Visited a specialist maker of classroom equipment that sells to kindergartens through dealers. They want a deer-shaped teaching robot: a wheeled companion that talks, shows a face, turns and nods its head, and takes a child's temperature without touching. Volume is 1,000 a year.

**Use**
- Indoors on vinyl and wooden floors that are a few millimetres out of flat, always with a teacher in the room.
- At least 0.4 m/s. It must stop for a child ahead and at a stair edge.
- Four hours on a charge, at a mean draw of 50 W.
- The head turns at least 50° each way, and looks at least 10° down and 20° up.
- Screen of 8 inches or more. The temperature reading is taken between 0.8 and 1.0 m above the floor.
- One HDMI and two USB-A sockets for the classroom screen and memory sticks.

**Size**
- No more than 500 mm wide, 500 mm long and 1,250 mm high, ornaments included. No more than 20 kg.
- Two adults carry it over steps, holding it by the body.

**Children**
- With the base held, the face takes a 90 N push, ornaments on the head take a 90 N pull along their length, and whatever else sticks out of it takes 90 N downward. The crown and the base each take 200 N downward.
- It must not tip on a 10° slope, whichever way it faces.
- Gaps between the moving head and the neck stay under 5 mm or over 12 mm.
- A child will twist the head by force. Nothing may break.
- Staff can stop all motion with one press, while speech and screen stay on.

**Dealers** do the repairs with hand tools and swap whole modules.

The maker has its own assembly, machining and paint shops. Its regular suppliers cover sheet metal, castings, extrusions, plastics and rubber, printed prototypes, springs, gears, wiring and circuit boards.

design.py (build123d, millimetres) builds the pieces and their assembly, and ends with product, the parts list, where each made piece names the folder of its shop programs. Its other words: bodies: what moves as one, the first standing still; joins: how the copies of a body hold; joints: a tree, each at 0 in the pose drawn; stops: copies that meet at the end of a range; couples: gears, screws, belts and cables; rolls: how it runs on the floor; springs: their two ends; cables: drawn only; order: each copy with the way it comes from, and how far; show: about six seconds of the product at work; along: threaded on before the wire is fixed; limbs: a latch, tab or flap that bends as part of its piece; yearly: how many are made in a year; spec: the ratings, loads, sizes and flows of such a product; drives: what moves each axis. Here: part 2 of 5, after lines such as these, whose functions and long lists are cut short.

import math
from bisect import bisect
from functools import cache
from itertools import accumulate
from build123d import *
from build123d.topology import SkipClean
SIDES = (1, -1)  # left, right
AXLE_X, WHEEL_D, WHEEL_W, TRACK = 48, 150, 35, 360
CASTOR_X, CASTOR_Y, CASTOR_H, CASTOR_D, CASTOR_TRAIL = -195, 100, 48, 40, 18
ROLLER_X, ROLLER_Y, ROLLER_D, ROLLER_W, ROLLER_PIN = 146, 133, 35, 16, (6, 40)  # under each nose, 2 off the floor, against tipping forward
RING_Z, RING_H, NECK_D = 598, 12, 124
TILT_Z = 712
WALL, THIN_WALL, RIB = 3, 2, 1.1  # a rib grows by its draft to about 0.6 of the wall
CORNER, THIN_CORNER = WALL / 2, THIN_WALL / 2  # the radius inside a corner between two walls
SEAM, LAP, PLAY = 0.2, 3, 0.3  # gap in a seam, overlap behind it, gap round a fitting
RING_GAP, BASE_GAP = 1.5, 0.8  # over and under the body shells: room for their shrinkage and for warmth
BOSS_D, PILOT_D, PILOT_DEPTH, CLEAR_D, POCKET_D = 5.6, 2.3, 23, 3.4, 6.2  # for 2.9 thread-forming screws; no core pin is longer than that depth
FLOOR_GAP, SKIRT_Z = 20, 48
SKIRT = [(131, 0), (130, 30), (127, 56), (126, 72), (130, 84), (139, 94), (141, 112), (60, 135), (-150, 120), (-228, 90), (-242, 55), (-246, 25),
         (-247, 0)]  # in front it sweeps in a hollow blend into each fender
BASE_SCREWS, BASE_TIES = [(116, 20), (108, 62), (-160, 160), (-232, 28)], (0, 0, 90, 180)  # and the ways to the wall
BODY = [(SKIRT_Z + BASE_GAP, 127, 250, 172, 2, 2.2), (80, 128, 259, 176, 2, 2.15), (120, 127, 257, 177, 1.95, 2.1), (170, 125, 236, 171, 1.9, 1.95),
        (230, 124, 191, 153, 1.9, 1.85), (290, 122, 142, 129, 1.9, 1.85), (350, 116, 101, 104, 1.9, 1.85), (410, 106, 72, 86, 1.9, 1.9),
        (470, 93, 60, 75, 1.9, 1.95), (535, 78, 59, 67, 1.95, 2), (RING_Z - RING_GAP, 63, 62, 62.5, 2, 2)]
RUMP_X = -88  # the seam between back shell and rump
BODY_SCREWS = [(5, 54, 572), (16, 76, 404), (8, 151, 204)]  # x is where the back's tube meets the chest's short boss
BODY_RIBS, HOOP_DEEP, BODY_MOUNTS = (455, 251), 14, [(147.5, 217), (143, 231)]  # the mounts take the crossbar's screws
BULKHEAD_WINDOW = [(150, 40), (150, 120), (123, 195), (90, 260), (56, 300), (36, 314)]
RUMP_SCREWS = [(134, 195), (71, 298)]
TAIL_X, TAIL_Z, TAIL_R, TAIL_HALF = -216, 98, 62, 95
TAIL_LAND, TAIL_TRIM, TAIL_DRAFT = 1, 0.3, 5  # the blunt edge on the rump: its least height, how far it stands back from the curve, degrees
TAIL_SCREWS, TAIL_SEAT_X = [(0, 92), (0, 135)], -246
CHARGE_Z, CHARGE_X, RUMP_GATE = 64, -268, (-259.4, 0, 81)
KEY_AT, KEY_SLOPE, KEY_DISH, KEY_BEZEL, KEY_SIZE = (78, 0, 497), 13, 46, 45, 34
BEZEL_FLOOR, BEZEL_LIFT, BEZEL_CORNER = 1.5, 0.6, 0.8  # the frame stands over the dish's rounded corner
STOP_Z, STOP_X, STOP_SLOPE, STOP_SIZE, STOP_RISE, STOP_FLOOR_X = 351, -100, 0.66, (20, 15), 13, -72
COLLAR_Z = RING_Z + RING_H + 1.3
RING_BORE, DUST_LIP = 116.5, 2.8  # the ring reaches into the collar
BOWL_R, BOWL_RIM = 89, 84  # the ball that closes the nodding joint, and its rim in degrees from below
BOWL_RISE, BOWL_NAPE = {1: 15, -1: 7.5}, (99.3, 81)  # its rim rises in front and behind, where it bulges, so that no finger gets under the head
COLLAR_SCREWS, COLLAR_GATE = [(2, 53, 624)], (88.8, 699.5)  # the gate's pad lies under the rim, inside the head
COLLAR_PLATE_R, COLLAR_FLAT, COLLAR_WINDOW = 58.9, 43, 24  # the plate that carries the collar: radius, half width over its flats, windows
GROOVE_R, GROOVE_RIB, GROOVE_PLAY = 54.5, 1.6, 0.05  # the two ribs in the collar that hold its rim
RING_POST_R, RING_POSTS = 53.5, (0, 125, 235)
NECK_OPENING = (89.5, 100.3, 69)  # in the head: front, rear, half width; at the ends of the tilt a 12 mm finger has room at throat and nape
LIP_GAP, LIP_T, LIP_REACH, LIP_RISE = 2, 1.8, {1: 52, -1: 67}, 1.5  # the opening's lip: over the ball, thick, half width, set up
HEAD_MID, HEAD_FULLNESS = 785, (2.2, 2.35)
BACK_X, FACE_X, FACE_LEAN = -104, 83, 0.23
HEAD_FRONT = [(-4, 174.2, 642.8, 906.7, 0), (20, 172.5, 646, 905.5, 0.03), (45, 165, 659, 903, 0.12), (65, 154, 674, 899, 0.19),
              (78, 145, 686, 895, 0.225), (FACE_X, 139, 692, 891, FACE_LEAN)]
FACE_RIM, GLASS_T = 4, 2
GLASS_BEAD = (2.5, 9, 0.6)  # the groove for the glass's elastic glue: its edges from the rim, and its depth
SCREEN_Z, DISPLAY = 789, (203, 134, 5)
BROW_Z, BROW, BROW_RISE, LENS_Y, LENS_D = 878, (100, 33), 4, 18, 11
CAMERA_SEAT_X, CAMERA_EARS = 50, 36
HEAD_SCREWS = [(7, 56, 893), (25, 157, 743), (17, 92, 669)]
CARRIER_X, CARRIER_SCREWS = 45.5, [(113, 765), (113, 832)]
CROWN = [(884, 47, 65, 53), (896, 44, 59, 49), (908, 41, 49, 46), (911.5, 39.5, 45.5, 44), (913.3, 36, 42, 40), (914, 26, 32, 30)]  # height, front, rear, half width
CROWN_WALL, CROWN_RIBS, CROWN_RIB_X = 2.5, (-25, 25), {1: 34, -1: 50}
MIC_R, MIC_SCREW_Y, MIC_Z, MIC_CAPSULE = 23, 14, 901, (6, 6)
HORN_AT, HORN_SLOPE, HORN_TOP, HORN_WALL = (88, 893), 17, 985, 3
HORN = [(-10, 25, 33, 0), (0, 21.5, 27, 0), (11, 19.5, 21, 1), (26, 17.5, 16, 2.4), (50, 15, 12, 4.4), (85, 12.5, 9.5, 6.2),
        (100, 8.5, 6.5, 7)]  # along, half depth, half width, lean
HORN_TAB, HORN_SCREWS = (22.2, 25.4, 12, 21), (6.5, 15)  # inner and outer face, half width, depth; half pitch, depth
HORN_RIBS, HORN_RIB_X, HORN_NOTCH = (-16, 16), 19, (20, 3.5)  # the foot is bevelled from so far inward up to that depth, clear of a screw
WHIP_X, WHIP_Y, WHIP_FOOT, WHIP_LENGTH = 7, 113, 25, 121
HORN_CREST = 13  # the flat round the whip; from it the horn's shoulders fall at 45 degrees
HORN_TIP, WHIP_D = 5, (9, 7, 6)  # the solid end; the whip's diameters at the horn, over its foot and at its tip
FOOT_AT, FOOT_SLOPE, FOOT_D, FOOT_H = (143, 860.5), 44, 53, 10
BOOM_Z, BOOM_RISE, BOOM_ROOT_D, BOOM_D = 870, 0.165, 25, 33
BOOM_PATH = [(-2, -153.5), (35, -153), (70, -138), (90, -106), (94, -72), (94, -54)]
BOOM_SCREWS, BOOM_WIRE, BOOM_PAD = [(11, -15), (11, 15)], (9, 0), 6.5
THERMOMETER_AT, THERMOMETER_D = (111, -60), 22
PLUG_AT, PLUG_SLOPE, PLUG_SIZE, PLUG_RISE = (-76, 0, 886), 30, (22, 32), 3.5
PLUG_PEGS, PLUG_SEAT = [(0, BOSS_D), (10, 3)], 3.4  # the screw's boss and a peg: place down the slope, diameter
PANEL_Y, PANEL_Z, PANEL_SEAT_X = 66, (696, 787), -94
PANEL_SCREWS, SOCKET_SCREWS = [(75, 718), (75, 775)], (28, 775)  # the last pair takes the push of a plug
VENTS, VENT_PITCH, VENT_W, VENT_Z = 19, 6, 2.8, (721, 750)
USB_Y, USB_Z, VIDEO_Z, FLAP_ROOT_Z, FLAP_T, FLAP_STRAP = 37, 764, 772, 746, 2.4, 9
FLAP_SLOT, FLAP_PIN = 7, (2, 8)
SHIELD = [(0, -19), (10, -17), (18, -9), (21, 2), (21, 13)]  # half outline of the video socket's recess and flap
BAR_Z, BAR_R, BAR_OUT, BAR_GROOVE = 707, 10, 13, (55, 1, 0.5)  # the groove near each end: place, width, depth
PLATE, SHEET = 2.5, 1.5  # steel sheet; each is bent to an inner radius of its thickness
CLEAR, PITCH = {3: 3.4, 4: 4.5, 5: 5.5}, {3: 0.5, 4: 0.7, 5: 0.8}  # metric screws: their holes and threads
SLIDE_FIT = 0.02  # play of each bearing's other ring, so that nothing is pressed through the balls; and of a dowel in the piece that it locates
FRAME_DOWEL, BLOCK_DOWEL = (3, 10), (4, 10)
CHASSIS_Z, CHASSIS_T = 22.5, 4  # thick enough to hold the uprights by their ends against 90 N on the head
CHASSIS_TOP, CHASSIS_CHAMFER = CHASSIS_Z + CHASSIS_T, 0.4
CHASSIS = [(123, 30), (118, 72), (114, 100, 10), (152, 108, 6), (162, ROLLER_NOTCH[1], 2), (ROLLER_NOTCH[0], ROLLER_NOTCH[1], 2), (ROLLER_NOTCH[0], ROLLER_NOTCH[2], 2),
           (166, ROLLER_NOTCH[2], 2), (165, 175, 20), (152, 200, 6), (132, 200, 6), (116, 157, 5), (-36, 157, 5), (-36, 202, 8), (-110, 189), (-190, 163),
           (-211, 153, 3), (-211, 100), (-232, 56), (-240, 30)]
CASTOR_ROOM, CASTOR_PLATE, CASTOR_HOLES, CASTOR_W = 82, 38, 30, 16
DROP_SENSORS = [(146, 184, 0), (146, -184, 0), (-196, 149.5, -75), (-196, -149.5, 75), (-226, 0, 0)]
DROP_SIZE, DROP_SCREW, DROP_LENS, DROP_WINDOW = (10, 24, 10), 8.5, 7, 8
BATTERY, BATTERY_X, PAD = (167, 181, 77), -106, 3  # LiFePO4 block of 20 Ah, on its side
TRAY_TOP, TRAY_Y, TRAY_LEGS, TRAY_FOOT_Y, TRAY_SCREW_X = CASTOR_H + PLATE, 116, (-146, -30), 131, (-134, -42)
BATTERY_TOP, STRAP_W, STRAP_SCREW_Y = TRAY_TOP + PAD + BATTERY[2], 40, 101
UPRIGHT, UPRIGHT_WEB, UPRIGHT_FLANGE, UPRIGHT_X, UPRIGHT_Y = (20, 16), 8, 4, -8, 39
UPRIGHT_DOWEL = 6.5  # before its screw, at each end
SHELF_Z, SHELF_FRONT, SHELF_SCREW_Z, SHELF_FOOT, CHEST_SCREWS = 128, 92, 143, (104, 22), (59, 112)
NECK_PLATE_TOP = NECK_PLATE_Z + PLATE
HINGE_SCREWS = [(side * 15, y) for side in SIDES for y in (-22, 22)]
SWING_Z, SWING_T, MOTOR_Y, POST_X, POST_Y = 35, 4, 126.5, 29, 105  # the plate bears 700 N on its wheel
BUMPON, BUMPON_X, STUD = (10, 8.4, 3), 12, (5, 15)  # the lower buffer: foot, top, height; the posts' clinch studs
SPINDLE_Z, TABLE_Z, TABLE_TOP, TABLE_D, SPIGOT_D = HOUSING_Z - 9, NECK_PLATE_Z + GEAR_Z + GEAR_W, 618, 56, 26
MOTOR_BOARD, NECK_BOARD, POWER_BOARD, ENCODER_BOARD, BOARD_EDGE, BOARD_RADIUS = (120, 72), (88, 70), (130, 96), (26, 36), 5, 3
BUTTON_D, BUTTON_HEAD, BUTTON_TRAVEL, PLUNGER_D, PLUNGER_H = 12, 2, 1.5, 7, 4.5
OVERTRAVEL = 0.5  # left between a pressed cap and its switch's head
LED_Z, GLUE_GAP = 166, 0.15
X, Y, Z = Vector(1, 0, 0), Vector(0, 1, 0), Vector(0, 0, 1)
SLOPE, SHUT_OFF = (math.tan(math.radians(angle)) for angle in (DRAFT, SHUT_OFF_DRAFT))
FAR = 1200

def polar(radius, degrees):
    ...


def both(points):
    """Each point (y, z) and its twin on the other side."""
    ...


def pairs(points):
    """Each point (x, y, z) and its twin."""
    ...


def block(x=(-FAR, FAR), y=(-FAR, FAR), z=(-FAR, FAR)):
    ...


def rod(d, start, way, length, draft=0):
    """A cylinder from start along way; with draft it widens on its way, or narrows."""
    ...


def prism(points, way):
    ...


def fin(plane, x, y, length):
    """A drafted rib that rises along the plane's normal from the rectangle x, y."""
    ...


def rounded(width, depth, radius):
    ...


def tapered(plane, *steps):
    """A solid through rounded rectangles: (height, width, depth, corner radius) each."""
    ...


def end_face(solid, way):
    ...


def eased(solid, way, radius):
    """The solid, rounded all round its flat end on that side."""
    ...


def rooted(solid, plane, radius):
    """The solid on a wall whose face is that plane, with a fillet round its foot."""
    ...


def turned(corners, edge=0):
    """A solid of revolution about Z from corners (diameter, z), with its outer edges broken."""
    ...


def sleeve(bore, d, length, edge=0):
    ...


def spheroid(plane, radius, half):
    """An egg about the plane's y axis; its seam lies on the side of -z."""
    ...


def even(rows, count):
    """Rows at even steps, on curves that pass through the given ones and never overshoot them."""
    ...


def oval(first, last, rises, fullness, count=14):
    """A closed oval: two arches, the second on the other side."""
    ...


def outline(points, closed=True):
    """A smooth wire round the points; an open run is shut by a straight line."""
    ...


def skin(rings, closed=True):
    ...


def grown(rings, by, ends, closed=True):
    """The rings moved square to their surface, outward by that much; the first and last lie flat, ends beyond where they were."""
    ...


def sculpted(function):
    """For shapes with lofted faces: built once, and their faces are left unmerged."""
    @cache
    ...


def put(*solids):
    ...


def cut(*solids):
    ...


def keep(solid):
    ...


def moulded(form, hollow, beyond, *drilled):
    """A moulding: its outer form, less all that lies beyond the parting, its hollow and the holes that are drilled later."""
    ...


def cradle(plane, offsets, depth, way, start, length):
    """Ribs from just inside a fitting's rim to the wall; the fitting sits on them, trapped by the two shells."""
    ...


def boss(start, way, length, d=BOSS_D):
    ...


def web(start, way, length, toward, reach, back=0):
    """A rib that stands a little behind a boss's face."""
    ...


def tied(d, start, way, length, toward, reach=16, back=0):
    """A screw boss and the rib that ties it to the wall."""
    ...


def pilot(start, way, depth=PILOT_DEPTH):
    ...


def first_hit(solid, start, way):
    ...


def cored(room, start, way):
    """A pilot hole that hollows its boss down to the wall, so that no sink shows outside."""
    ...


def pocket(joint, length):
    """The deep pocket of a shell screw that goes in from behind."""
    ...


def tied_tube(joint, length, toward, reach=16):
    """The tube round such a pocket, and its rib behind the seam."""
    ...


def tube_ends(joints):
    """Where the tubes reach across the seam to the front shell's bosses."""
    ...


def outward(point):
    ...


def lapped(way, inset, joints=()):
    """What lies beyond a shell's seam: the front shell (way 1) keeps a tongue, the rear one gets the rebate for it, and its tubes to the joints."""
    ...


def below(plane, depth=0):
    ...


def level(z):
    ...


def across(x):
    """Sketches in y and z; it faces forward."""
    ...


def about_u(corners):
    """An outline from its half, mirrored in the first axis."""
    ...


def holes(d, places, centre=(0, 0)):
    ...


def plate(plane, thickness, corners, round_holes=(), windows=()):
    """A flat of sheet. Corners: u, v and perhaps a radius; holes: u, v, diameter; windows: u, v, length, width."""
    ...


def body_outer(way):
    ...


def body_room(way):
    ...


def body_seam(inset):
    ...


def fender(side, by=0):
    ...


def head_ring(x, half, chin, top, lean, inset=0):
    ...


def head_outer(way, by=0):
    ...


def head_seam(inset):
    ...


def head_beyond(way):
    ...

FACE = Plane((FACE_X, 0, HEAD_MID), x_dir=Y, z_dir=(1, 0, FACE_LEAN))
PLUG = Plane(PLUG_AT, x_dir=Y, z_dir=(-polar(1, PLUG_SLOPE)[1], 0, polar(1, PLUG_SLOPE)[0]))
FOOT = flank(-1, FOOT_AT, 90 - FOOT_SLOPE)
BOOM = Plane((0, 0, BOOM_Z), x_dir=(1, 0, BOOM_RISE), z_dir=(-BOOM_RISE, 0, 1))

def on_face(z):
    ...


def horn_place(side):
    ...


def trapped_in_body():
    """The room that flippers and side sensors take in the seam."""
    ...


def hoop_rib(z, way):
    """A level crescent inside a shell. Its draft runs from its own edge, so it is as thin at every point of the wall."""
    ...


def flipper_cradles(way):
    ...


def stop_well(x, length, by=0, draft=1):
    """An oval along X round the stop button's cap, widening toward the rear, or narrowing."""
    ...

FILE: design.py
@sculpted
def back_shell_form():
    with BuildPart() as form:
        put(body_outer(-1))
        put(*tube_ends(BODY_SCREWS))
        cut(block(x=(-FAR, RUMP_X)))
        cut(eased(stop_well(STOP_FLOOR_X, 20, 1), X, THIN_CORNER), rod(BUTTON_D + 0.2, (STOP_FLOOR_X + WALL + 0.5, 0, STOP_Z), -X, 5),
            *[solid for joint in pairs(BODY_SCREWS) for solid in pocket(joint, 100)],
            *[rod(CLEAR_D, (RUMP_X - 1, y, z), X, WALL + 1.5) for y, z in both(RUMP_SCREWS)])
    return form.part


@sculpted
def back_shell_hollow():
    window = [(RUMP_X - 1, y, z) for y, z in BULKHEAD_WINDOW] + [(RUMP_X - 1, -y, z) for y, z in BULKHEAD_WINDOW[::-1]]
    with BuildPart() as hollow:
        put(body_room(-1))
        cut(block(x=(-FAR, RUMP_X + WALL)))  # the bulkhead that carries the rump
        fillet(end_face(hollow.part, -X).edges().filter_by(lambda edge: edge.center().Z > BODY[0][0]), CORNER)
        cut(hoop_rib(BODY_RIBS[0], -1), *flipper_cradles(-1), *[solid for joint in pairs(BODY_SCREWS) for solid in tied_tube(joint, 92, outward(joint))],
            rooted(eased(stop_well(STOP_FLOOR_X + WALL, 22, 3), X, THIN_CORNER + THIN_WALL), across(RUMP_X + WALL), THIN_CORNER))
        put(prism(window, X * (WALL + 2)))
        put(*[fender(side, BASE_GAP) for side in SIDES], *trapped_in_body())
    return hollow.part


@sculpted
def make_back_shell():
    return moulded(back_shell_form(), back_shell_hollow(), lapped(-1, body_seam, BODY_SCREWS))


@sculpted
def rump_form():
    with BuildPart() as form:
        put(body_outer(-1))
        put(rod(6, RUMP_GATE, X, 3, 2))  # the gate's pad under the tail cover
        cut(*[rod(CLEAR_D, (TAIL_SEAT_X + WALL + 0.5, y, z), -X, 30) for y, z in TAIL_SCREWS],
            *[rod(BOSS_D + 1, (TAIL_SEAT_X, y, z), -X, 25, 1) for y, z in TAIL_SCREWS])
    return form.part


@sculpted
def rump_hollow():
    with BuildPart() as hollow:
        put(body_room(-1))
        cut(*[solid for y, z in both(RUMP_SCREWS) for solid in tied(BOSS_D, (RUMP_X + 2, y, z), -X, 45, Y * math.copysign(1, y))],
            *[rod(BOSS_D + 5, (TAIL_SEAT_X + WALL, y, z), -X, 25, 1) for y, z in TAIL_SCREWS])
        put(*[cored(body_room(-1), (RUMP_X, y, z), -X) for y, z in both(RUMP_SCREWS)])
        put(stop_well(RUMP_X + 2, 40, 3 * PLAY, -1), rod(20.6, (CHARGE_X + 25, 0, CHARGE_Z), -X, 25, -1))  # the second clears the charging socket
        put(*[fender(side, BASE_GAP) for side in SIDES])
    return hollow.part


RUMP_BEYOND = block(x=(RUMP_X, FAR))


@sculpted
def make_rump():
    return moulded(rump_form(), rump_hollow(), RUMP_BEYOND)


TAIL = Plane((TAIL_X, 0, TAIL_Z), x_dir=-Y, z_dir=-X)


def tail_outline():
    """A drafted prism that trims the cover where it thins out on the rump, so that it ends in a land."""
    rim = []
    for angle in range(-35, 216, 10):
        ray, size = Vector(0, polar(TAIL_R, angle)[0], polar(TAIL_HALF, angle)[1]), 0.8
        for _ in range(8):  # from rump to cover and back
            x = first_hit(body_outer(-1), ray * size + Vector(-FAR, 0, TAIL_Z), X)[0].X - TAIL_LAND
            size = math.sqrt(1 - ((x - TAIL_X) / TAIL_R) ** 2)
        rim.append((x, ray * size + Z * TAIL_Z, ray.normalized()))

    def section(at):
        arc = [point + X * at + out * ((at - x) * math.tan(math.radians(TAIL_DRAFT)) - TAIL_TRIM) for x, point, out in rim]
        foot = [Vector(at, end.Y, 0) for end in (arc[-1], arc[0])]
        return Wire([Edge.make_spline(arc, parameters=list(range(len(arc)))), *Wire.make_polygon([arc[-1], *foot, arc[0]], close=False).edges()])

    return Solid.make_loft([section(TAIL_X - TAIL_R - 1), section(TAIL_X + 5)], ruled=True)


@sculpted
def tail_cover_form():
    with BuildPart() as form:
        put(spheroid(TAIL, TAIL_R, TAIL_HALF))
        keep(tail_outline())
        cut(below(Plane((TAIL_X, 0, FLOOR_GAP), z_dir=(0.05, 0, 1))))
        cut(rod(18, (CHARGE_X, 0, CHARGE_Z), -X, 15, 2))  # the charging socket's seat
    return form.part


@sculpted
def tail_cover_hollow():
    with BuildPart() as hollow:
        put(spheroid(TAIL, TAIL_R - 2.5, TAIL_HALF - 2.5))
        cut(below(Plane((TAIL_X, 0, FLOOR_GAP + 2.5), z_dir=(0.05, 0, 1))))
        put(body_outer(-1).moved(Pos(-0.1, 0, 0)), prism([(x, -TAIL_R, z) for x,
                                                          z in ((TAIL_X + 5, 10), (SKIRT[-1][0] - 1, 10), (SKIRT[-1][0] - 0.5, SKIRT_Z + 1),
                                                                  (TAIL_X + 5, SKIRT_Z + 1))], Y * 2 * TAIL_R))
        cut(*[boss((TAIL_SEAT_X, y, z), -X, 40) for y, z in TAIL_SCREWS], rod(22, (CHARGE_X + THIN_WALL, 0, CHARGE_Z), -X, 15, 2))
        put(*[pilot((TAIL_SEAT_X, y, z), -X, 16) for y, z in TAIL_SCREWS])
    return hollow.part


TAIL_BEYOND = below(TAIL, -1)
CHARGE_HOLE = Vector(TAIL_X - TAIL_R - 1, 0, CHARGE_Z), X, 12.2, CHARGE_X - TAIL_X + TAIL_R + THIN_WALL + 1.5  # drilled, where the gate was


@sculpted
def make_tail_cover():
    return moulded(tail_cover_form(), tail_cover_hollow(), TAIL_BEYOND, CHARGE_HOLE)


def stop_cap_body(by=0):
    """A dome that leans with the back, on an oval skirt."""
    steps = [(1.02, -8 - abs(by) / 2), (1.01, -4), *((math.cos(math.radians(a)), (STOP_RISE + by) * math.sin(math.radians(a))) for a in (0, 15, 30, 45, 60, 72, 82))]
    return skin([[Vector(STOP_X - out + STOP_SLOPE * v, u, STOP_Z + v) for u, v in oval(size * (STOP_SIZE[0] + by - 0.4), -size * (STOP_SIZE[0] + by - 0.4),
                  (size * (STOP_SIZE[1] + by - 0.4), -size * (STOP_SIZE[1] + by - 0.4)), ((2, 2),) * 2, 8)] for size, out in steps])


STOP_PLUNGER_X, STOP_STEM_X = (STOP_FLOOR_X - BUTTON_HEAD - out for out in (PLUNGER_H, BUTTON_TRAVEL + OVERTRAVEL))


def stop_stem(length):
    """Reaches down the well to the switch."""
    return rod(PLUNGER_D + 2.8, (STOP_STEM_X, 0, STOP_Z), -X, length, 1.3)


@sculpted
def stop_cap_form():
    with BuildPart() as form:
        put(stop_cap_body())
        put(stop_stem(STOP_STEM_X - STOP_X))
    return form.part


@sculpted
def stop_cap_hollow():
    with BuildPart() as hollow:
        put(stop_cap_body(-THIN_WALL))
        cut(stop_stem(STOP_STEM_X - STOP_X + STOP_RISE + 3))
        put(rod(PLUNGER_D + GLUE_GAP, (STOP_STEM_X + 1, 0, STOP_Z), -X, STOP_STEM_X + 1 - STOP_PLUNGER_X),
            rod(PLUNGER_D - 1.4, (STOP_PLUNGER_X + 1, 0, STOP_Z), -X, STOP_PLUNGER_X - STOP_X + STOP_RISE - 3, -1.3))
    return hollow.part


STOP_PARTING = Plane((STOP_X + 7, 0, STOP_Z), z_dir=(-1, 0, STOP_SLOPE))
STOP_BEYOND = below(STOP_PARTING) - stop_stem(STOP_STEM_X - STOP_X)


@sculpted
def make_stop_cap():
    return moulded(stop_cap_form(), stop_cap_hollow(), STOP_BEYOND)


def make_key_bezel():
    """The blue frame of the power key; the switch's head clamps its floor."""
    with BuildPart() as bezel:
        add(tapered(Plane.XY, (0, KEY_BEZEL, KEY_BEZEL, 10.5), (8, KEY_BEZEL - 0.6, KEY_BEZEL - 0.6, 10.2)))
        add(eased(tapered(Plane.XY, (BEZEL_FLOOR, KEY_SIZE + 0.8, KEY_SIZE + 0.8, 6.4), (8, KEY_SIZE + 1, KEY_SIZE + 1, 6.5)), -Z, BEZEL_CORNER), mode=Mode.SUBTRACT)
        add(key_bezel_groove(), mode=Mode.SUBTRACT)
        Cylinder(BUTTON_D / 2 + 0.1, 10, mode=Mode.SUBTRACT)
    return bezel.part


def key_bezel_groove():
    """All that lies behind the bezel, with the groove that cores out its frame."""
    middle = (KEY_BEZEL + KEY_SIZE) / 2 + 0.3
    with BuildPart() as groove:
        add(tapered(Plane.XY, (0, middle + 1.9, middle + 1.9, 9.2), (6, middle + 1.5, middle + 1.5, 9)))
        add(block(z=(-FAR, BEZEL_LIFT)))
        add(eased(tapered(Plane.XY, (0, middle - 1.9, middle - 1.9, 7.3), (6, middle - 1.5, middle - 1.5, 7.5)), -Z, BEZEL_CORNER + BEZEL_FLOOR), mode=Mode.SUBTRACT)
        fillet(groove.faces().sort_by(Axis.Z)[-1].edges(), 0.7)
    return groove.part


def make_power_key():
    with BuildPart() as key:
        add(tapered(Plane.XY, (0, KEY_SIZE, KEY_SIZE, 6), (4.5, KEY_SIZE - 0.3, KEY_SIZE - 0.3, 5.9)))
        fillet(key.faces().sort_by(Axis.Z)[-1].edges(), 1)
        add(tapered(Plane.XY, (0, KEY_SIZE - 3, KEY_SIZE - 3, 4.5), (3, KEY_SIZE - 3.3, KEY_SIZE - 3.3, 4.4)), mode=Mode.SUBTRACT)
        with BuildSketch(level(OVERTRAVEL)):
            Circle(PLUNGER_D / 2 + 1.3)
            Circle((PLUNGER_D + GLUE_GAP) / 2, mode=Mode.SUBTRACT)
        extrude(amount=PLUNGER_H - BUTTON_TRAVEL - OVERTRAVEL)
    return key.part


# ======== Neck

def make_light_ring():
    """The blue band, with a spigot into the body and three posts down to the neck plate."""
    inner, top = NECK_D - 2 * WALL, RING_Z + RING_H
    with BuildPart() as ring:
        add(turned([(NECK_D, RING_Z), (NECK_D - 0.3, top), (inner + 1.8, top), (inner + 1.7, top + DUST_LIP), (RING_BORE + 0.3, top + DUST_LIP),
                    (RING_BORE, RING_Z + THIN_WALL),
                    (inner - 7, RING_Z + THIN_WALL), (inner - 7, RING_Z), (inner - 5, RING_Z), (inner - 4.8, RING_Z - 5), (inner - 1.4, RING_Z - 5),
                    (inner - 1.2, RING_Z)]))
        for angle in RING_POSTS:
            add(boss((*polar(RING_POST_R, angle), NECK_PLATE_TOP), Z, RING_Z + THIN_WALL - NECK_PLATE_TOP, 6.2))
            add(pilot((*polar(RING_POST_R, angle), NECK_PLATE_TOP), Z, 17.5), mode=Mode.SUBTRACT)
    return ring.part


def collar_outline(inset, low, high):
    """Half section of the collar (radius, z): the neck, which flares into a ball about the tilt axis."""
    neck, ball = NECK_D / 2 - inset, BOWL_R - inset
    waist = math.degrees(math.asin(neck / ball))
    on_ball = [(ball * math.sin(math.radians(a)), TILT_Z - ball * math.cos(math.radians(a))) for a in (waist, (waist + high) / 2, high)]
    return [(neck, low), *on_ball]


def collar_body(inset, foot, low, high):
    points = collar_outline(inset, low, high)
    with BuildPart() as piece:
        with BuildSketch(Plane.XZ):
            with BuildLine():
                Polyline(points[3], (0, points[3][1]), (0, (foot + points)[0][1]), *foot, points[0], points[1])
                ThreePointArc(*points[1:])
            make_face()
        revolve(axis=Axis.Z)
    return piece.part


def nape(by=0):
    """The bulge of the ball's rear half; like the ball, it is round about the tilt axis."""
    return spheroid(level(TILT_Z), BOWL_NAPE[0] + by, BOWL_NAPE[1] + by)


def bowl_top(rim):
    return TILT_Z - polar(BOWL_R, rim)[0]


COLLAR_FOOT, COLLAR_REBATE = level(COLLAR_Z - 0.3), NECK_D / 2 - 1.2


@cache
def collar_form(way):
    rim = BOWL_RIM + BOWL_RISE[way] + 3
    with BuildPart() as form:
        add(collar_body(0, [(COLLAR_REBATE, COLLAR_FOOT.origin.Z)], COLLAR_Z, rim + 1))
        if way < 0:
            add(nape())
        fillet([edge for edge in form.faces().filter_by(GeomType.CYLINDER).edges() if edge.bounding_box().min.Z > COLLAR_Z + 1], CORNER)  # where the neck meets the ball
        add(Pos(0, *COLLAR_GATE) * block((0, way * 2.8), (-2, 0), (-2, 2)))
        if way < 0:
            add([solid for joint in pairs(COLLAR_SCREWS) for solid in pocket(joint, 55)], mode=Mode.SUBTRACT)
        split(bisect_by=level(bowl_top(rim)), keep=Keep.BOTTOM)
    return form.part


def collar_seat(way):
    """Two ribs round the inside, with a groove between them for the collar plate's rim; a web at each end bears on the plate's flats."""
    wall, middle = NECK_D / 2 - WALL, TABLE_TOP + PLATE / 2
    groove, mouth = PLATE / 2 + GROOVE_PLAY, PLATE / 2 + GROOVE_PLAY + 0.1
    ribs = [(2 * (wall + 1), middle - groove - GROOVE_RIB - 0.1), (2 * GROOVE_R, middle - groove - GROOVE_RIB + 0.05), (2 * GROOVE_R, middle + groove + GROOVE_RIB - 0.05),
            (2 * (wall + 1), middle + groove + GROOVE_RIB + 0.1)]
    slot = [(2 * GROOVE_R - 2, middle - mouth), (2 * wall, middle - groove), (2 * wall, middle + groove), (2 * GROOVE_R - 2, middle + mouth)]
    corner = math.sqrt(COLLAR_PLATE_R ** 2 - COLLAR_FLAT ** 2)

    def between(half, widening):
        """The strip between two lines along X, which pass the plate's corners at that half width."""
        return prism([(way * x, side * (half + widening * SLOPE * (x - corner)), RING_Z) for x, side in ((10, 1), (NECK_D, 1), (NECK_D, -1), (10, -1))], Z * 50)

    band = turned(ribs) + Pos(0, 0, middle - 4) * sleeve(2 * wall, NECK_D, 8)
    band = band.fillet(GROOVE_RIB / 2, [edge for edge in band.edges().filter_by(GeomType.CIRCLE) if abs(edge.radius - wall) < 0.01 and abs(edge.center().Z - middle) < 3.5])
    return (band & between(COLLAR_FLAT + GROOVE_RIB, 1)) - (turned(slot) & between(COLLAR_FLAT + 2 * GROOVE_PLAY, -1))


@cache
def collar_hollow(way):
    with BuildPart() as hollow:
        add(collar_body(WALL, [(COLLAR_REBATE, COLLAR_Z - 2), (COLLAR_REBATE, COLLAR_Z + DUST_LIP)], COLLAR_Z + DUST_LIP + 1, BOWL_RIM + BOWL_RISE[way] + 6))
        if way < 0:
            add(nape(-WALL))
        add(collar_seat(way), mode=Mode.SUBTRACT)
        for joint in pairs(COLLAR_SCREWS):
            add(tied(BOSS_D, joint, X, 45, outward(joint)) if way > 0 else tied_tube(joint, 45, outward(joint)), mode=Mode.SUBTRACT)
            if way > 0:
                add(pilot(joint, X))
    return hollow.part


def collar_seam(inset):
    half = [Vector(0, r, z) for r, z in collar_outline(inset, COLLAR_Z + 1, BOWL_RIM + 3)]
    other = [Vector(0, -p.Y, p.Z) for p in half]
    return Wire([Edge.make_line(other[0], half[0]), Edge.make_line(*half[:2]), Edge.make_three_point_arc(*half[1:]), Edge.make_line(half[3], other[3]),
                 Edge.make_three_point_arc(*other[:0:-1]), Edge.make_line(other[1], other[0])])


def collar_beyond(way):
    """What lies beyond the seam, and over the rising rim."""
    rim = Plane((0, 0, bowl_top(BOWL_RIM)), z_dir=(way * polar(1, BOWL_RISE[way])[1], 0, -polar(1, BOWL_RISE[way])[0]))
    return lapped(way, collar_seam, COLLAR_SCREWS if way < 0 else ()) + below(rim)


def make_collar_front():
    return moulded(collar_form(1), collar_hollow(1), collar_beyond(1))


def make_collar_rear():
    return moulded(collar_form(-1), collar_hollow(-1), collar_beyond(-1))


# ======== Head

@cache
def crown_body(by=0):
    rings = [[Vector(x, y, z) for x, y in oval(front, -rear, (half, -half), ((2, 2),) * 2, 10)] for z, front, rear, half in even(CROWN, 18)]
    return skin(grown(rings, by, (1 if by < 0 else -1, by)) if by else rings)


@sculpted
def crown_cap_form():
    with BuildPart() as form:
        put(crown_body())
        cut(*[rod(2, (*polar(MIC_R, 45 + 90 * k), CROWN[-1][0] - WALL - 0.5), Z, 5, 1) for k in range(4)])  # sound ports
    return form.part


@sculpted
def crown_cap_hollow():
    with BuildPart() as hollow:
        put(crown_body(-CROWN_WALL))
        cut(*[boss((0, side * MIC_SCREW_Y, MIC_Z), Z, 15) for side in SIDES])
        put(*[pilot((0, side * MIC_SCREW_Y, MIC_Z), Z, 10.5) for side in SIDES])
    return hollow.part


CROWN_BEYOND = block(z=(-FAR, CROWN[0][0] + 1))


@sculpted
def make_crown_cap():
    return moulded(crown_cap_form(), crown_cap_hollow(), CROWN_BEYOND)


@sculpted
def horn_body(side, by=0):
    """Four flanks, the outer and inner one with a faint ridge on the head's seam."""
    place, rows = horn_place(side), even(HORN, 14)
    rings = [[place.from_local_coords((lean + x, y, along)) for x, y in ((deep, 1 - wide), (deep, wide - 1), (0, wide), (-deep, wide - 1), (-deep, 1 - wide),
            (0, -wide))]
             for along, deep, wide, lean in ((a, d + by, w + by * 1.1, k) for a, d, w, k in rows)]
    with BuildPart() as horn:
        put(Solid.make_loft([Wire.make_polygon(ring) for ring in rings]).moved(Pos(place.z_dir * min(by, 0) / 5)))
        cut(block(z=(HORN_TOP - HORN_TIP * (by < 0), FAR)))
        if by > 0:
            cut(under_horn(side, by))
    return horn.part


def under_horn(side, by=0):
    """What lies under the horn's foot, whose inner corner is bevelled to clear a shell screw."""
    place, (inward, depth), foot = horn_place(side), HORN_NOTCH, HORN[0][0] + 1
    rise = (-depth - foot) / (HORN[1][2] + 2 - inward)
    edge = [(-60, -30), (-60, foot), (inward, foot), (60, foot + rise * (60 - inward) - 2 * by), (60, -30)]
    inner = -math.copysign(1, place.y_dir.Y * side)
    return prism([place.from_local_coords((-60, inner * v, along)) for v, along in edge], X * 120)


def horn_tab(side):
    """Hangs from the front flank, inside the head."""
    inner, outer, half, depth = HORN_TAB
    return fin(horn_place(side).offset(-depth), (inner, outer), (-half, half), depth + HORN[0][0] + 1)


def horn_screws(side, x):
    return [horn_place(side).from_local_coords((x, v * HORN_SCREWS[0], -HORN_SCREWS[1])) for v in SIDES]


def horn_holes(side):
    """Drilled: start, way, diameter, depth."""
    return [(start, -X, CLEAR_D, 6) for start in horn_screws(side, HORN_TAB[1] + 1)]


def horn_whip():
    """Soft, and moulded as one with the horn; it folds over its thicker foot when a child bends it."""
    root, foot, tip = WHIP_D
    with BuildPart() as whip:
        add(turned([(0, -1), (root, -1), (foot, WHIP_FOOT), (tip, WHIP_LENGTH), (0, WHIP_LENGTH)]))
        fillet(whip.faces().sort_by(Axis.Z)[-1].edges(), 2.5)
    return whip.part


@sculpted
def horn_form():
    with BuildPart() as form:
        put(horn_body(1))
        cut(Pos(WHIP_X, WHIP_Y, HORN_TOP) * turned([(HORN_CREST - 2, 1), (HORN_CREST + 30, -15), (HORN_CREST + 30, 1)]))
        put(horn_tab(1), Pos(WHIP_X, WHIP_Y, HORN_TOP) * horn_whip())
    return form.part


HORN_BEYOND, HORN_SEAT_X = under_horn(1) - horn_tab(1), HORN_TAB[1] + 0.05


@sculpted
def make_horn_left():
    return moulded(horn_form(), horn_body(1, -HORN_WALL), HORN_BEYOND, *horn_holes(1))


def make_horn_right():
    return mirror(make_horn_left(), Plane.XZ)


def head_cradles(way):
    crown = Plane((0, 0, CROWN[-1][0] - 8), x_dir=X, z_dir=Z)
    return [*cradle(crown, CROWN_RIBS, crown.origin.Z - CROWN[0][0] + 1.2, way, CROWN_RIB_X[way], 55),
            *(rib for side in SIDES for rib in cradle(horn_place(side), HORN_RIBS, 3 - HORN[0][0], way, HORN_RIB_X, 75))]


def neck_opening(count):
    front, rear, half = NECK_OPENING
    return oval(front, -rear, (half, -half), ((2.1, 2.2),) * 2, count)


@cache
def neck_lip(way):
    """The opening's rim turns in, square to the collar's ball, and runs too close over it for a child's finger."""
    rim = sorted((y, x) for x, y in neck_opening(60) if way * x > 0 and abs(y) < LIP_REACH[way])
    sections = []
    for y, x in rim[:len(rim) // 2:3] + rim[:len(rim) // 2:-3][::-1]:
        hub = Vector(0, y / 2, TILT_Z)
        edge = first_hit(head_outer(way), (x, y, RING_Z), Z)[0] + Z * 0.8
        tips = [over_ball(hub, (edge + Z * rise - hub).normalized(), way) for rise in (LIP_RISE, LIP_RISE + LIP_T)]
        sections.append(Wire.make_polygon([edge + (edge - tips[0]).normalized() * 6, *tips, tips[1] + Vector(x, y / 2).normalized() * 16 + Z]))
    return Solid.make_loft(sections)


def over_ball(start, ray, way):
    """Where a ray from the tilt axis has left the ball, and behind also the nape, by the lip's gap."""
    def run(radius, half):
        p, v = (Vector(q.X / radius, q.Y / half, q.Z / radius) for q in (start - Z * TILT_Z, ray))
        return (math.sqrt(p.dot(v) ** 2 + v.dot(v) * (1 - p.dot(p))) - p.dot(v)) / v.dot(v)
    return start + ray * max(run(radius + LIP_GAP, half + LIP_GAP) for radius, half in [(BOWL_R, BOWL_R), *[BOWL_NAPE] * (way < 0)])


def trapped_in_head():
    """The room that crown cap, horns and neck take in the seam."""
    opening = outline([Vector(x, y, COLLAR_Z) for x, y in neck_opening(10)])
    return [crown_body(PLAY), *(horn_body(side, PLAY / 3) for side in SIDES), Solid.extrude(Face(opening), Z * (TILT_Z - 20 - COLLAR_Z))]


def head_bosses(way):
    ties = [(joint, Vector(0, joint.Y / HEAD_FRONT[0][1] ** 2, (joint.Z - HEAD_MID) / 130 ** 2)) for joint in pairs(HEAD_SCREWS)]
    return [solid for joint, toward in ties for solid in (tied(BOSS_D, joint, X, 55, toward, 20) if way > 0 else tied_tube(joint, 85, toward, 20))]


def brow(by, start, length, draft=0):
    """The camera bar: a prism along X, from so far before the face backward."""
    rims = [(on_face(BROW_Z) * rounded(BROW[0] + 2 * grow, BROW[1] + 2 * grow, BROW[1] / 2 + grow - 1)).moved(Pos(out, 0, 0))
            for out, grow in ((start, by), (start - length, by + draft * SLOPE * length))]
    return Solid.make_loft(rims, ruled=True)


def face_outline(inset):
    return outline(head_ring(*HEAD_FRONT[-1], FACE_RIM + inset))


def boom_holes():
    """Drilled through the temple: start, way, diameter, depth."""
    return [(FOOT.from_local_coords((*at, 3)), -FOOT.z_dir, d, 14) for at, d in (*((at, CLEAR_D) for at in BOOM_SCREWS), (BOOM_WIRE, 6))]


@sculpted
def face_shell_form():
    with BuildPart() as form:
        put(head_outer(1))
        cut(Solid.extrude(Face(face_outline(0)).moved(Pos(1, 0, 0)), -X * (1 + GLASS_T / FACE.z_dir.X)))
        cut(Solid.extrude(Face(face_outline(GLASS_BEAD[0]), [face_outline(GLASS_BEAD[1])]), -X * (GLASS_T + GLASS_BEAD[2]) / FACE.z_dir.X))
        put(brow(0, BROW_RISE, 22, 2))
        cut(brow(-3.5, BROW_RISE + 1, 1 + GLASS_T / FACE.z_dir.X))
    return form.part

@sculpted
def face_shell_hollow():
    cameras = [(CAMERA_SEAT_X, side * CAMERA_EARS, BROW_Z) for side in SIDES]
    mounts = [(CARRIER_X, y, z) for y, z in both(CARRIER_SCREWS)]
    pad = Plane(FOOT.origin - X * (LAP + 2), x_dir=FOOT.z_dir, z_dir=X)
    with BuildPart() as hollow:
        put(head_outer(1, -WALL))
        cut(FACE.offset(-GLASS_T - 2.5) * block(z=(0, FAR)))
        fillet(end_face(hollow.part, FACE.z_dir).edges(), CORNER)
        put(eased(brow(-WALL, BROW_RISE - GLASS_T - 2.2, 16, 2), X, THIN_CORNER))
        cut(*head_bosses(1), *head_cradles(1), *[boss(start, X, 50) for start in cameras],
            *[solid for start in mounts for solid in tied(BOSS_D, start, X, 50, Y * math.copysign(1, start[1]), 52)],
            *[web(start, X, 49, Z, CARRIER_SCREWS[1][1] - CARRIER_SCREWS[0][1]) for start in mounts[:2]],
            *[solid for side in SIDES for start in horn_screws(side, HORN_SEAT_X) for solid in tied(BOSS_D, start, X, 40, horn_place(side).z_dir)],
            *[fin(pad, (-BOOM_PAD + 0.15, 2), (v - 3.2, v + 3.2), 60) for _, v in BOOM_SCREWS])
        put(*[cored(head_outer(1, -WALL), start, X) for start in pairs(HEAD_SCREWS) + horn_screws(1, HORN_SEAT_X) + horn_screws(-1, HORN_SEAT_X)],
            *[pilot(start, X, 9.5) for start in cameras], *[pilot(start, X, min(PILOT_DEPTH, on_face(start[2]).origin.X - CARRIER_X - 5)) for start in mounts])
        put(*[rod(LENS_D + 1, (CAMERA_SEAT_X, side * LENS_Y, BROW_Z), X, 20) for side in SIDES],
            Solid.extrude(Face(on_face(SCREEN_Z) * Wire.make_rect(DISPLAY[0] + 2, DISPLAY[1] + 4)), -X * 7))
        put(*trapped_in_head())
        cut(neck_lip(1))
    return hollow.part


@sculpted
def make_face_shell():
    return moulded(face_shell_form(), face_shell_hollow(), head_beyond(1), *boom_holes())


REAR = Plane((BACK_X, 0, sum(PANEL_Z) / 2), x_dir=-Y, z_dir=-X)
PANEL, SOCKET_X = (2 * PANEL_Y, PANEL_Z[1] - PANEL_Z[0]), PANEL_SEAT_X + THIN_WALL
PLUG_HOLES = [tapered(Plane(PLUG.from_local_coords((0, -v, -PLUG_SEAT / 2)), x_dir=Y, z_dir=Z), *((h, d + wider, d + 1.3 + wider, (d + wider) / 2 - 0.2)
              for h, wider in ((-7, 0), (93, 2.8)))) for v, d in PLUG_PEGS]  # upright slots for the plug's slanting boss and peg


@sculpted
def rear_shell_form():
    with BuildPart() as form:
        put(head_outer(-1))
        put(*tube_ends(HEAD_SCREWS))
        cut(*PLUG_HOLES, *[solid for joint in pairs(HEAD_SCREWS) for solid in pocket(joint, 110)])
    return form.part


@sculpted
def rear_shell_hollow():
    seats = [(PANEL_SEAT_X, y, z) for y, z in both(PANEL_SCREWS)]
    with BuildPart() as hollow:
        put(head_outer(-1, -WALL))
        cut(*head_bosses(-1), *head_cradles(-1), *[boss(start, -X, 12) for start in seats])
        put(*[pilot(start, -X, 8) for start in seats], tapered(REAR, (-10, PANEL[0] + 1.2, PANEL[1] + 1.2, 4.6), (1, PANEL[0] + 0.6, PANEL[1] + 0.6, 4.3)))
        put(*trapped_in_head())
        cut(neck_lip(-1))
    return hollow.part


@sculpted
def make_rear_shell():
    return moulded(rear_shell_form(), rear_shell_hollow(), head_beyond(-1))


def shield(x, z, by=0, up=1):
    """The outline of the video socket's recess and of its flap."""
    half = [Vector(x, y * (1 + by / SHIELD[-1][0]), z + up * v * (1 + by / SHIELD[-1][1])) for y, v in SHIELD]
    points = [Vector(x, -p.Y, p.Z) for p in half[:0:-1]] + half
    return Face(Wire([Edge.make_spline(points), Edge.make_line(points[-1], points[0])]))


def bar(by):
    """The rounded bar under the vents."""
    place = REAR.shift_origin((BACK_X, 0, BAR_Z))
    with BuildPart() as piece:
        add(tapered(place, (-THIN_WALL - 1 if by else -1, PANEL[0] - 1 + 2 * by, 2 * (BAR_R + by), 8 + by),
                    (BAR_OUT + by, PANEL[0] - 2 + 2 * by, 2 * (BAR_R + by) - 1, 7.6 + by)))
        fillet(piece.faces().sort_by(Axis.X)[0].edges(), 7 + by)
    return piece.part


def bar_grooves():
    y, width, depth = BAR_GROOVE
    return [block((BACK_X - BAR_OUT - 1, BACK_X), (side * y, side * (y + width)), (BAR_Z - BAR_R - 1, BAR_Z + BAR_R + 1)) - bar(-depth) for side in SIDES]


@cache
def socket_panel_form():
    deep = BACK_X - PANEL_SEAT_X
    with BuildPart() as form:
        add(tapered(REAR, (deep - THIN_WALL, PANEL[0] + 0.5, PANEL[1] + 0.5, 4.3), (0, *PANEL, 4)))
        with BuildSketch(Plane.YZ.offset(PANEL_SEAT_X)):
            with Locations(*[(y - math.copysign(3, y), z) for y, z in both(PANEL_SCREWS)]):
                RectangleRounded(17, 11, 3)
            with Locations(*both(PANEL_SCREWS)):
                Circle(CLEAR_D / 2, mode=Mode.SUBTRACT)
        extrude(amount=THIN_WALL)
        add(bar(0))
        add(bar_grooves(), mode=Mode.SUBTRACT)
        add(Solid.extrude(shield(BACK_X, VIDEO_Z), X * 2.5), mode=Mode.SUBTRACT)
        with BuildSketch(Plane.YZ.offset(BACK_X)):
            with Locations(*both([(USB_Y, USB_Z)])):
                Rectangle(23, 13)
        extrude(amount=0.8, mode=Mode.SUBTRACT)
    return form.part


@cache
def socket_panel_hollow():
    deep = BACK_X - PANEL_SEAT_X
    with BuildPart() as hollow:
        add(eased(tapered(REAR, (deep - THIN_WALL - 1, PANEL[0] - 3.5, PANEL[1] - 3.5, 2.3), (-THIN_WALL, PANEL[0] - 4, PANEL[1] - 4, 2)), -X, THIN_CORNER))
        add(Solid.extrude(shield(BACK_X, VIDEO_Z, 1.6), X * 4.3), mode=Mode.SUBTRACT)
        add(bar(-THIN_WALL))
        with BuildSketch(Plane.YZ.offset(BACK_X)):
            with Locations(*both([(USB_Y, USB_Z)])):
                Rectangle(15.5, 8)
            with Locations((0, VIDEO_Z)):
                Rectangle(16.5, 7.5)
            with Locations(*[((k - VENTS // 2) * VENT_PITCH, sum(VENT_Z) / 2) for k in range(VENTS) if abs(k - VENTS // 2) > 1]):
                SlotOverall(VENT_Z[1] - VENT_Z[0], VENT_W, rotation=90)
            with Locations(*[(k * VENT_PITCH, VENT_Z[0] + 10.5) for k in (-1, 0, 1)]):
                SlotOverall(21, VENT_W, rotation=90)
            with Locations((0, FLAP_ROOT_Z)):
                Rectangle(FLAP_SLOT, FLAP_T)
        extrude(amount=5)
        for y, z in both([SOCKET_SCREWS]):
            add(boss((SOCKET_X, y, z), -X, 11), mode=Mode.SUBTRACT)
            add(pilot((SOCKET_X, y, z), -X, 9.5))
    return hollow.part


PANEL_BEYOND = block(x=(SOCKET_X, FAR)) + nape(2.5)  # its lower wall clears the collar's ball
FLAP_X = BACK_X - BAR_OUT - 1
FLAP_PIN_X = BACK_X + THIN_WALL + FLAP_PIN[0] / 2
FLAP_PIN_HOLE = Vector(FLAP_PIN_X, 0, FLAP_ROOT_Z + 2), -Z, FLAP_PIN[0] - 0.1, 5  # drilled


def make_socket_panel():
    return moulded(socket_panel_form(), socket_panel_hollow(), PANEL_BEYOND)


def socket_flap_form():
    z, strap = 2 * FLAP_ROOT_Z - VIDEO_Z, Plane((FLAP_X, 0, FLAP_ROOT_Z), x_dir=Y, z_dir=X)
    with BuildPart() as flap:
        add(Solid.extrude(shield(FLAP_X, z, -0.3, -1), -X * FLAP_T))
        add(block((FLAP_X - FLAP_T, FLAP_X), (-FLAP_STRAP / 2, FLAP_STRAP / 2), (z, FLAP_ROOT_Z + FLAP_T / 2 + 0.3)))
        add(tapered(strap, (0, FLAP_STRAP, FLAP_T + 0.6, 0.3), (BACK_X - FLAP_X, FLAP_STRAP - 0.3, FLAP_T + 0.3, 0.3)))
        add(tapered(strap.offset(BACK_X - FLAP_X), (0, FLAP_SLOT + 0.15, FLAP_T + 0.15, 0.3), (7.5, FLAP_SLOT, FLAP_T, 0.3)))
        add(tapered(Plane((FLAP_X - FLAP_T, 0, z), x_dir=Y, z_dir=-X), (-1, 14.4, 5, 1), (6.5, 14.1, 4.7, 1)))  # sticks in the HDMI socket
    return flap.part


def make_socket_flap():
    """A pin behind the panel keeps a child from pulling it off."""
    start, way, d, depth = FLAP_PIN_HOLE
    return socket_flap_form() - rod(d, start, way, depth)


@sculpted
def crown_plug_form():
    width, length = PLUG_SIZE
    with BuildPart() as form:
        add(tapered(PLUG, (-6, width + 0.2, length + 0.2, 4.1), (PLUG_RISE, width - 0.2, length - 0.2, 3.9)))
        fillet(form.faces().sort_by(Axis(PLUG.origin, PLUG.z_dir))[-1].edges(), 1.2)
    return form.part


@sculpted
def crown_plug_hollow():
    with BuildPart() as hollow:
        put(head_outer(-1))
        cut(*[rod(d - 0.1, PLUG.from_local_coords((0, -v, 0.2 - PLUG_SEAT)), PLUG.z_dir, 5, 0.7) for v, d in PLUG_PEGS])
        put(pilot(PLUG.offset(-PLUG_SEAT).origin, PLUG.z_dir, 6.1))
    return hollow.part


PLUG_BEYOND = below(PLUG, 5)


@sculpted
def make_crown_plug():
    """The orange pad behind the crown, screwed on from inside."""
    return moulded(crown_plug_form(), crown_plug_hollow(), PLUG_BEYOND)


@cache
def boom_tube(by=0):
    """The arm that holds the thermometer before the brow: a tube with a dome at each end."""
    path = Edge.make_spline([Vector(p) for p in BOOM_PATH], [X, Y])
    root, tip = ([polar(d / 2 + by, angle) for angle in (0, 25, 45, 60, 72, 82)] for d in (BOOM_ROOT_D, BOOM_D))
    rings = []
    for run, radius in even([*((-out, r) for r, out in root[::-1]), (path.length / 3, BOOM_D / 2 + by), *((path.length + out, r) for r, out in tip)], 44):
        t = min(max(run / path.length, 0), 1)
        section = Plane(path @ t + (path % t) * (run - t * path.length), x_dir=Z, z_dir=path % t)
        rings.append([section.from_local_coords((*polar(radius, 30 * k + 30), 0)) for k in range(12)])
    return skin(rings)


BOOM_PINS, THERMOMETER = (BOOM_PATH[1], BOOM_PATH[3]), Plane((*THERMOMETER_AT, 0), x_dir=Z, z_dir=X)


@sculpted
def boom_form():
    with BuildPart() as form:
        put(boom_tube())
        put(THERMOMETER * turned([(0, 1), (THERMOMETER_D + 4, 1), (THERMOMETER_D + 4, -17), (0, -17)], 0.6))
    return form.part


@sculpted
def boom_hollow(way):
    """Of the upper half (way 1) or the lower; pins in two bosses line them up."""
    with BuildPart() as hollow:
        put(boom_tube(-2.5))
        put(THERMOMETER * rod(THERMOMETER_D + 2 * GLUE_GAP, (0, 0, 2), -Z, 14))
        cut(*[boss((*at, -4 * way), way * Z, 22) for at in BOOM_PINS])
        if way < 0:
            put(*[pilot((*at, 0), -Z, 11) for at in BOOM_PINS], rod(8, (BOOM_WIRE[0], BOOM_PATH[0][1] + 7, 0), -Z, 20, -1))
    return hollow.part


@cache
def boom_beyond(way):
    return block(z=(0, -FAR)).cut(*[rod(PILOT_D - 0.2, (*at, 0), -Z, 3) for at in BOOM_PINS]) if way > 0 else block(z=(0, FAR))


@sculpted
def make_boom_top():
    return moulded(boom_form(), boom_hollow(1), boom_beyond(1))


@sculpted
def make_boom_bottom():
    return moulded(boom_form(), boom_hollow(-1), boom_beyond(-1))


@sculpted
def boom_foot_form():
    """A cone on the right temple, with a bed for the arm."""
    with BuildPart() as form:
        put(FOOT * turned([(0, -9), (FOOT_D + 1.1, -9), (FOOT_D, 1), (FOOT_D - 5, 5), (BOOM_D + 3, FOOT_H), (0, FOOT_H)]))
        cut(BOOM * boom_tube(0.05))
    return form.part


@sculpted
def boom_foot_hollow():
    with BuildPart() as hollow:
        put(FOOT * turned([(0, -10), (FOOT_D - 3.6, -10), (FOOT_D - 4, 0.2), (FOOT_D - 8, 3.5), (BOOM_D + 1.5, FOOT_H - 2), (0, FOOT_H - 2)]))
        cut(BOOM * boom_tube(1.4))
        cut(*[boss(FOOT.from_local_coords((*at, -6)), FOOT.z_dir, 15) for at in BOOM_SCREWS])
        put(*[pilot(FOOT.from_local_coords((*at, -4)), FOOT.z_dir, 11.2) for at in BOOM_SCREWS])
        put(head_outer(1))
        put(Solid.extrude(Face(head_seam(-0.4)).moved(Pos(0.5, 0, 0)), -X * FOOT_D))  # the rear shell slides in under the foot
    return hollow.part


FOOT_BEYOND = below(FOOT, 8.5)
FOOT_HOLE = FOOT.from_local_coords((*BOOM_WIRE, FOOT_H + 1)), -FOOT.z_dir, 6, FOOT_H + 3  # for the lead; drilled, where the gate was


@sculpted
def make_boom_foot():
    return moulded(boom_foot_form(), boom_foot_hollow(), FOOT_BEYOND, FOOT_HOLE)


def make_thermometer_ring():
    return turned([(THERMOMETER_D, -5), (THERMOMETER_D - 0.12, -1), (THERMOMETER_D - 2, 0), (THERMOMETER_D - 6, 0), (9.2, -2), (9.2, -5), (13, -5), (13.2, -3),
                   (THERMOMETER_D - 4.2, -3), (THERMOMETER_D - 4, -5)])


@sculpted
def make_face_glass():
    with BuildPart() as glass:
        put(Solid.extrude(Face(face_outline(0.8)), -FACE.z_dir * GLASS_T))
        cut(brow(0.6, 5, 12))
    return glass.part


def make_camera_window():
    with BuildPart() as window:
        with BuildSketch():
            SlotOverall(BROW[0] - 8, BROW[1] - 8.6)
            with Locations((-LENS_Y, 0), (LENS_Y, 0)):
                Circle(LENS_D / 2 + 1, mode=Mode.SUBTRACT)
        extrude(amount=GLASS_T)
    return window.part


# ======== Chassis

UPRIGHTS = [(UPRIGHT_X, side * UPRIGHT_Y) for side in SIDES]
POSTS = [(AXLE_X + side * x, side * POST_Y) for side in SIDES for x in (-POST_X, POST_X)]
TRAY_SCREWS = [(x, side * TRAY_FOOT_Y) for side in SIDES for x in TRAY_SCREW_X]
CASTOR_SCREWS = [(CASTOR_X + u * CASTOR_HOLES / 2, side * CASTOR_Y + v * CASTOR_HOLES / 2) for side in SIDES for u in SIDES for v in SIDES]
STRAP_SCREWS = [(BATTERY_X, side * STRAP_SCREW_Y) for side in SIDES]
SHELF_FEET = about_u([SHELF_FOOT])
COVER_SCREWS = [(x, side * y) for side in SIDES for x, y in BASE_SCREWS]
DROP_PLACES = [Pos(x, y, CHASSIS_TOP) * Rot(0, 0, turn) for x, y, turn in DROP_SENSORS]
DROP_SCREWS = [(*(at * Pos(0, side * DROP_SCREW)).position,)[:2] for at in DROP_PLACES for side in SIDES]
ROLLER_SCREW, ROLLER_Z = ROLLER_PIN[1] / 2 - 5, CHASSIS_Z - ROLLER_PIN[0] / 2
ROLLER_SCREWS = [(ROLLER_X, side * ROLLER_Y + end * ROLLER_SCREW) for side in SIDES for end in SIDES]
UPRIGHT_DOWELS = [(x + UPRIGHT_DOWEL, y) for x, y in UPRIGHTS]


def board_holes(size, half=None):
    """In the corners, or so far to each side of the middle."""
    return [(u * (half or size[0] / 2 - BOARD_EDGE), v * (size[1] / 2 - BOARD_EDGE)) for u in SIDES for v in SIDES]


MOTOR_HOLES, NECK_HOLES, POWER_HOLES = board_holes(MOTOR_BOARD), board_holes(NECK_BOARD, UPRIGHT_Y), board_holes(POWER_BOARD, UPRIGHT_Y)


def chassis_blank():
    return plate(level(CHASSIS_Z), CHASSIS_T, about_u(CHASSIS), [
        *holes(CASTOR_ROOM, about_u([(CASTOR_X, CASTOR_Y)])), *holes(CLEAR[5], UPRIGHTS), *holes(FRAME_DOWEL[0] + SLIDE_FIT, UPRIGHT_DOWELS), *holes(STUD[0], POSTS),
        *holes(CLEAR[4], TRAY_SCREWS + SHELF_FEET), *holes(CLEAR[4], HINGE_SCREWS, (AXLE_X, 0)), *holes(CLEAR[3], COVER_SCREWS + DROP_SCREWS + ROLLER_SCREWS),
        *holes(DROP_WINDOW, [at[:2] for at in DROP_SENSORS])])


def make_chassis():
    """Its rim and the drop sensors' windows are chamfered on both faces: hands meet them when the robot is lifted."""
    with BuildPart() as chassis:
        add(chassis_blank())
        chamfer([edge for face in chassis.faces().filter_by(Plane.XY) for edge in face.outer_wire().edges()], CHASSIS_CHAMFER)
        chamfer(chassis.edges().filter_by(GeomType.CIRCLE).filter_by(lambda edge: edge.is_closed and abs(2 * edge.radius - DROP_WINDOW) < 0.01), CHASSIS_CHAMFER)
    return chassis.part


ROLLER_PIN_OUTLINE = [(0, -ROLLER_PIN[1] / 2), (ROLLER_PIN[0], -ROLLER_PIN[1] / 2), (ROLLER_PIN[0], ROLLER_PIN[1] / 2), (0, ROLLER_PIN[1] / 2)]
ROLLER_THREADS = [(Vector(ROLLER_PIN[0] / 2, 0, end * ROLLER_SCREW), -X, 3, ROLLER_PIN[0]) for end in SIDES]


def make_roller_pin():
    """Lies under the chassis, across the roller's notch; its two screws only keep it there."""
    with BuildPart() as pin:
        add(turned(ROLLER_PIN_OUTLINE, 0.4))
        add([rod(d, start, way, depth) for start, way, d, depth in ROLLER_THREADS], mode=Mode.SUBTRACT)
    return pin.part
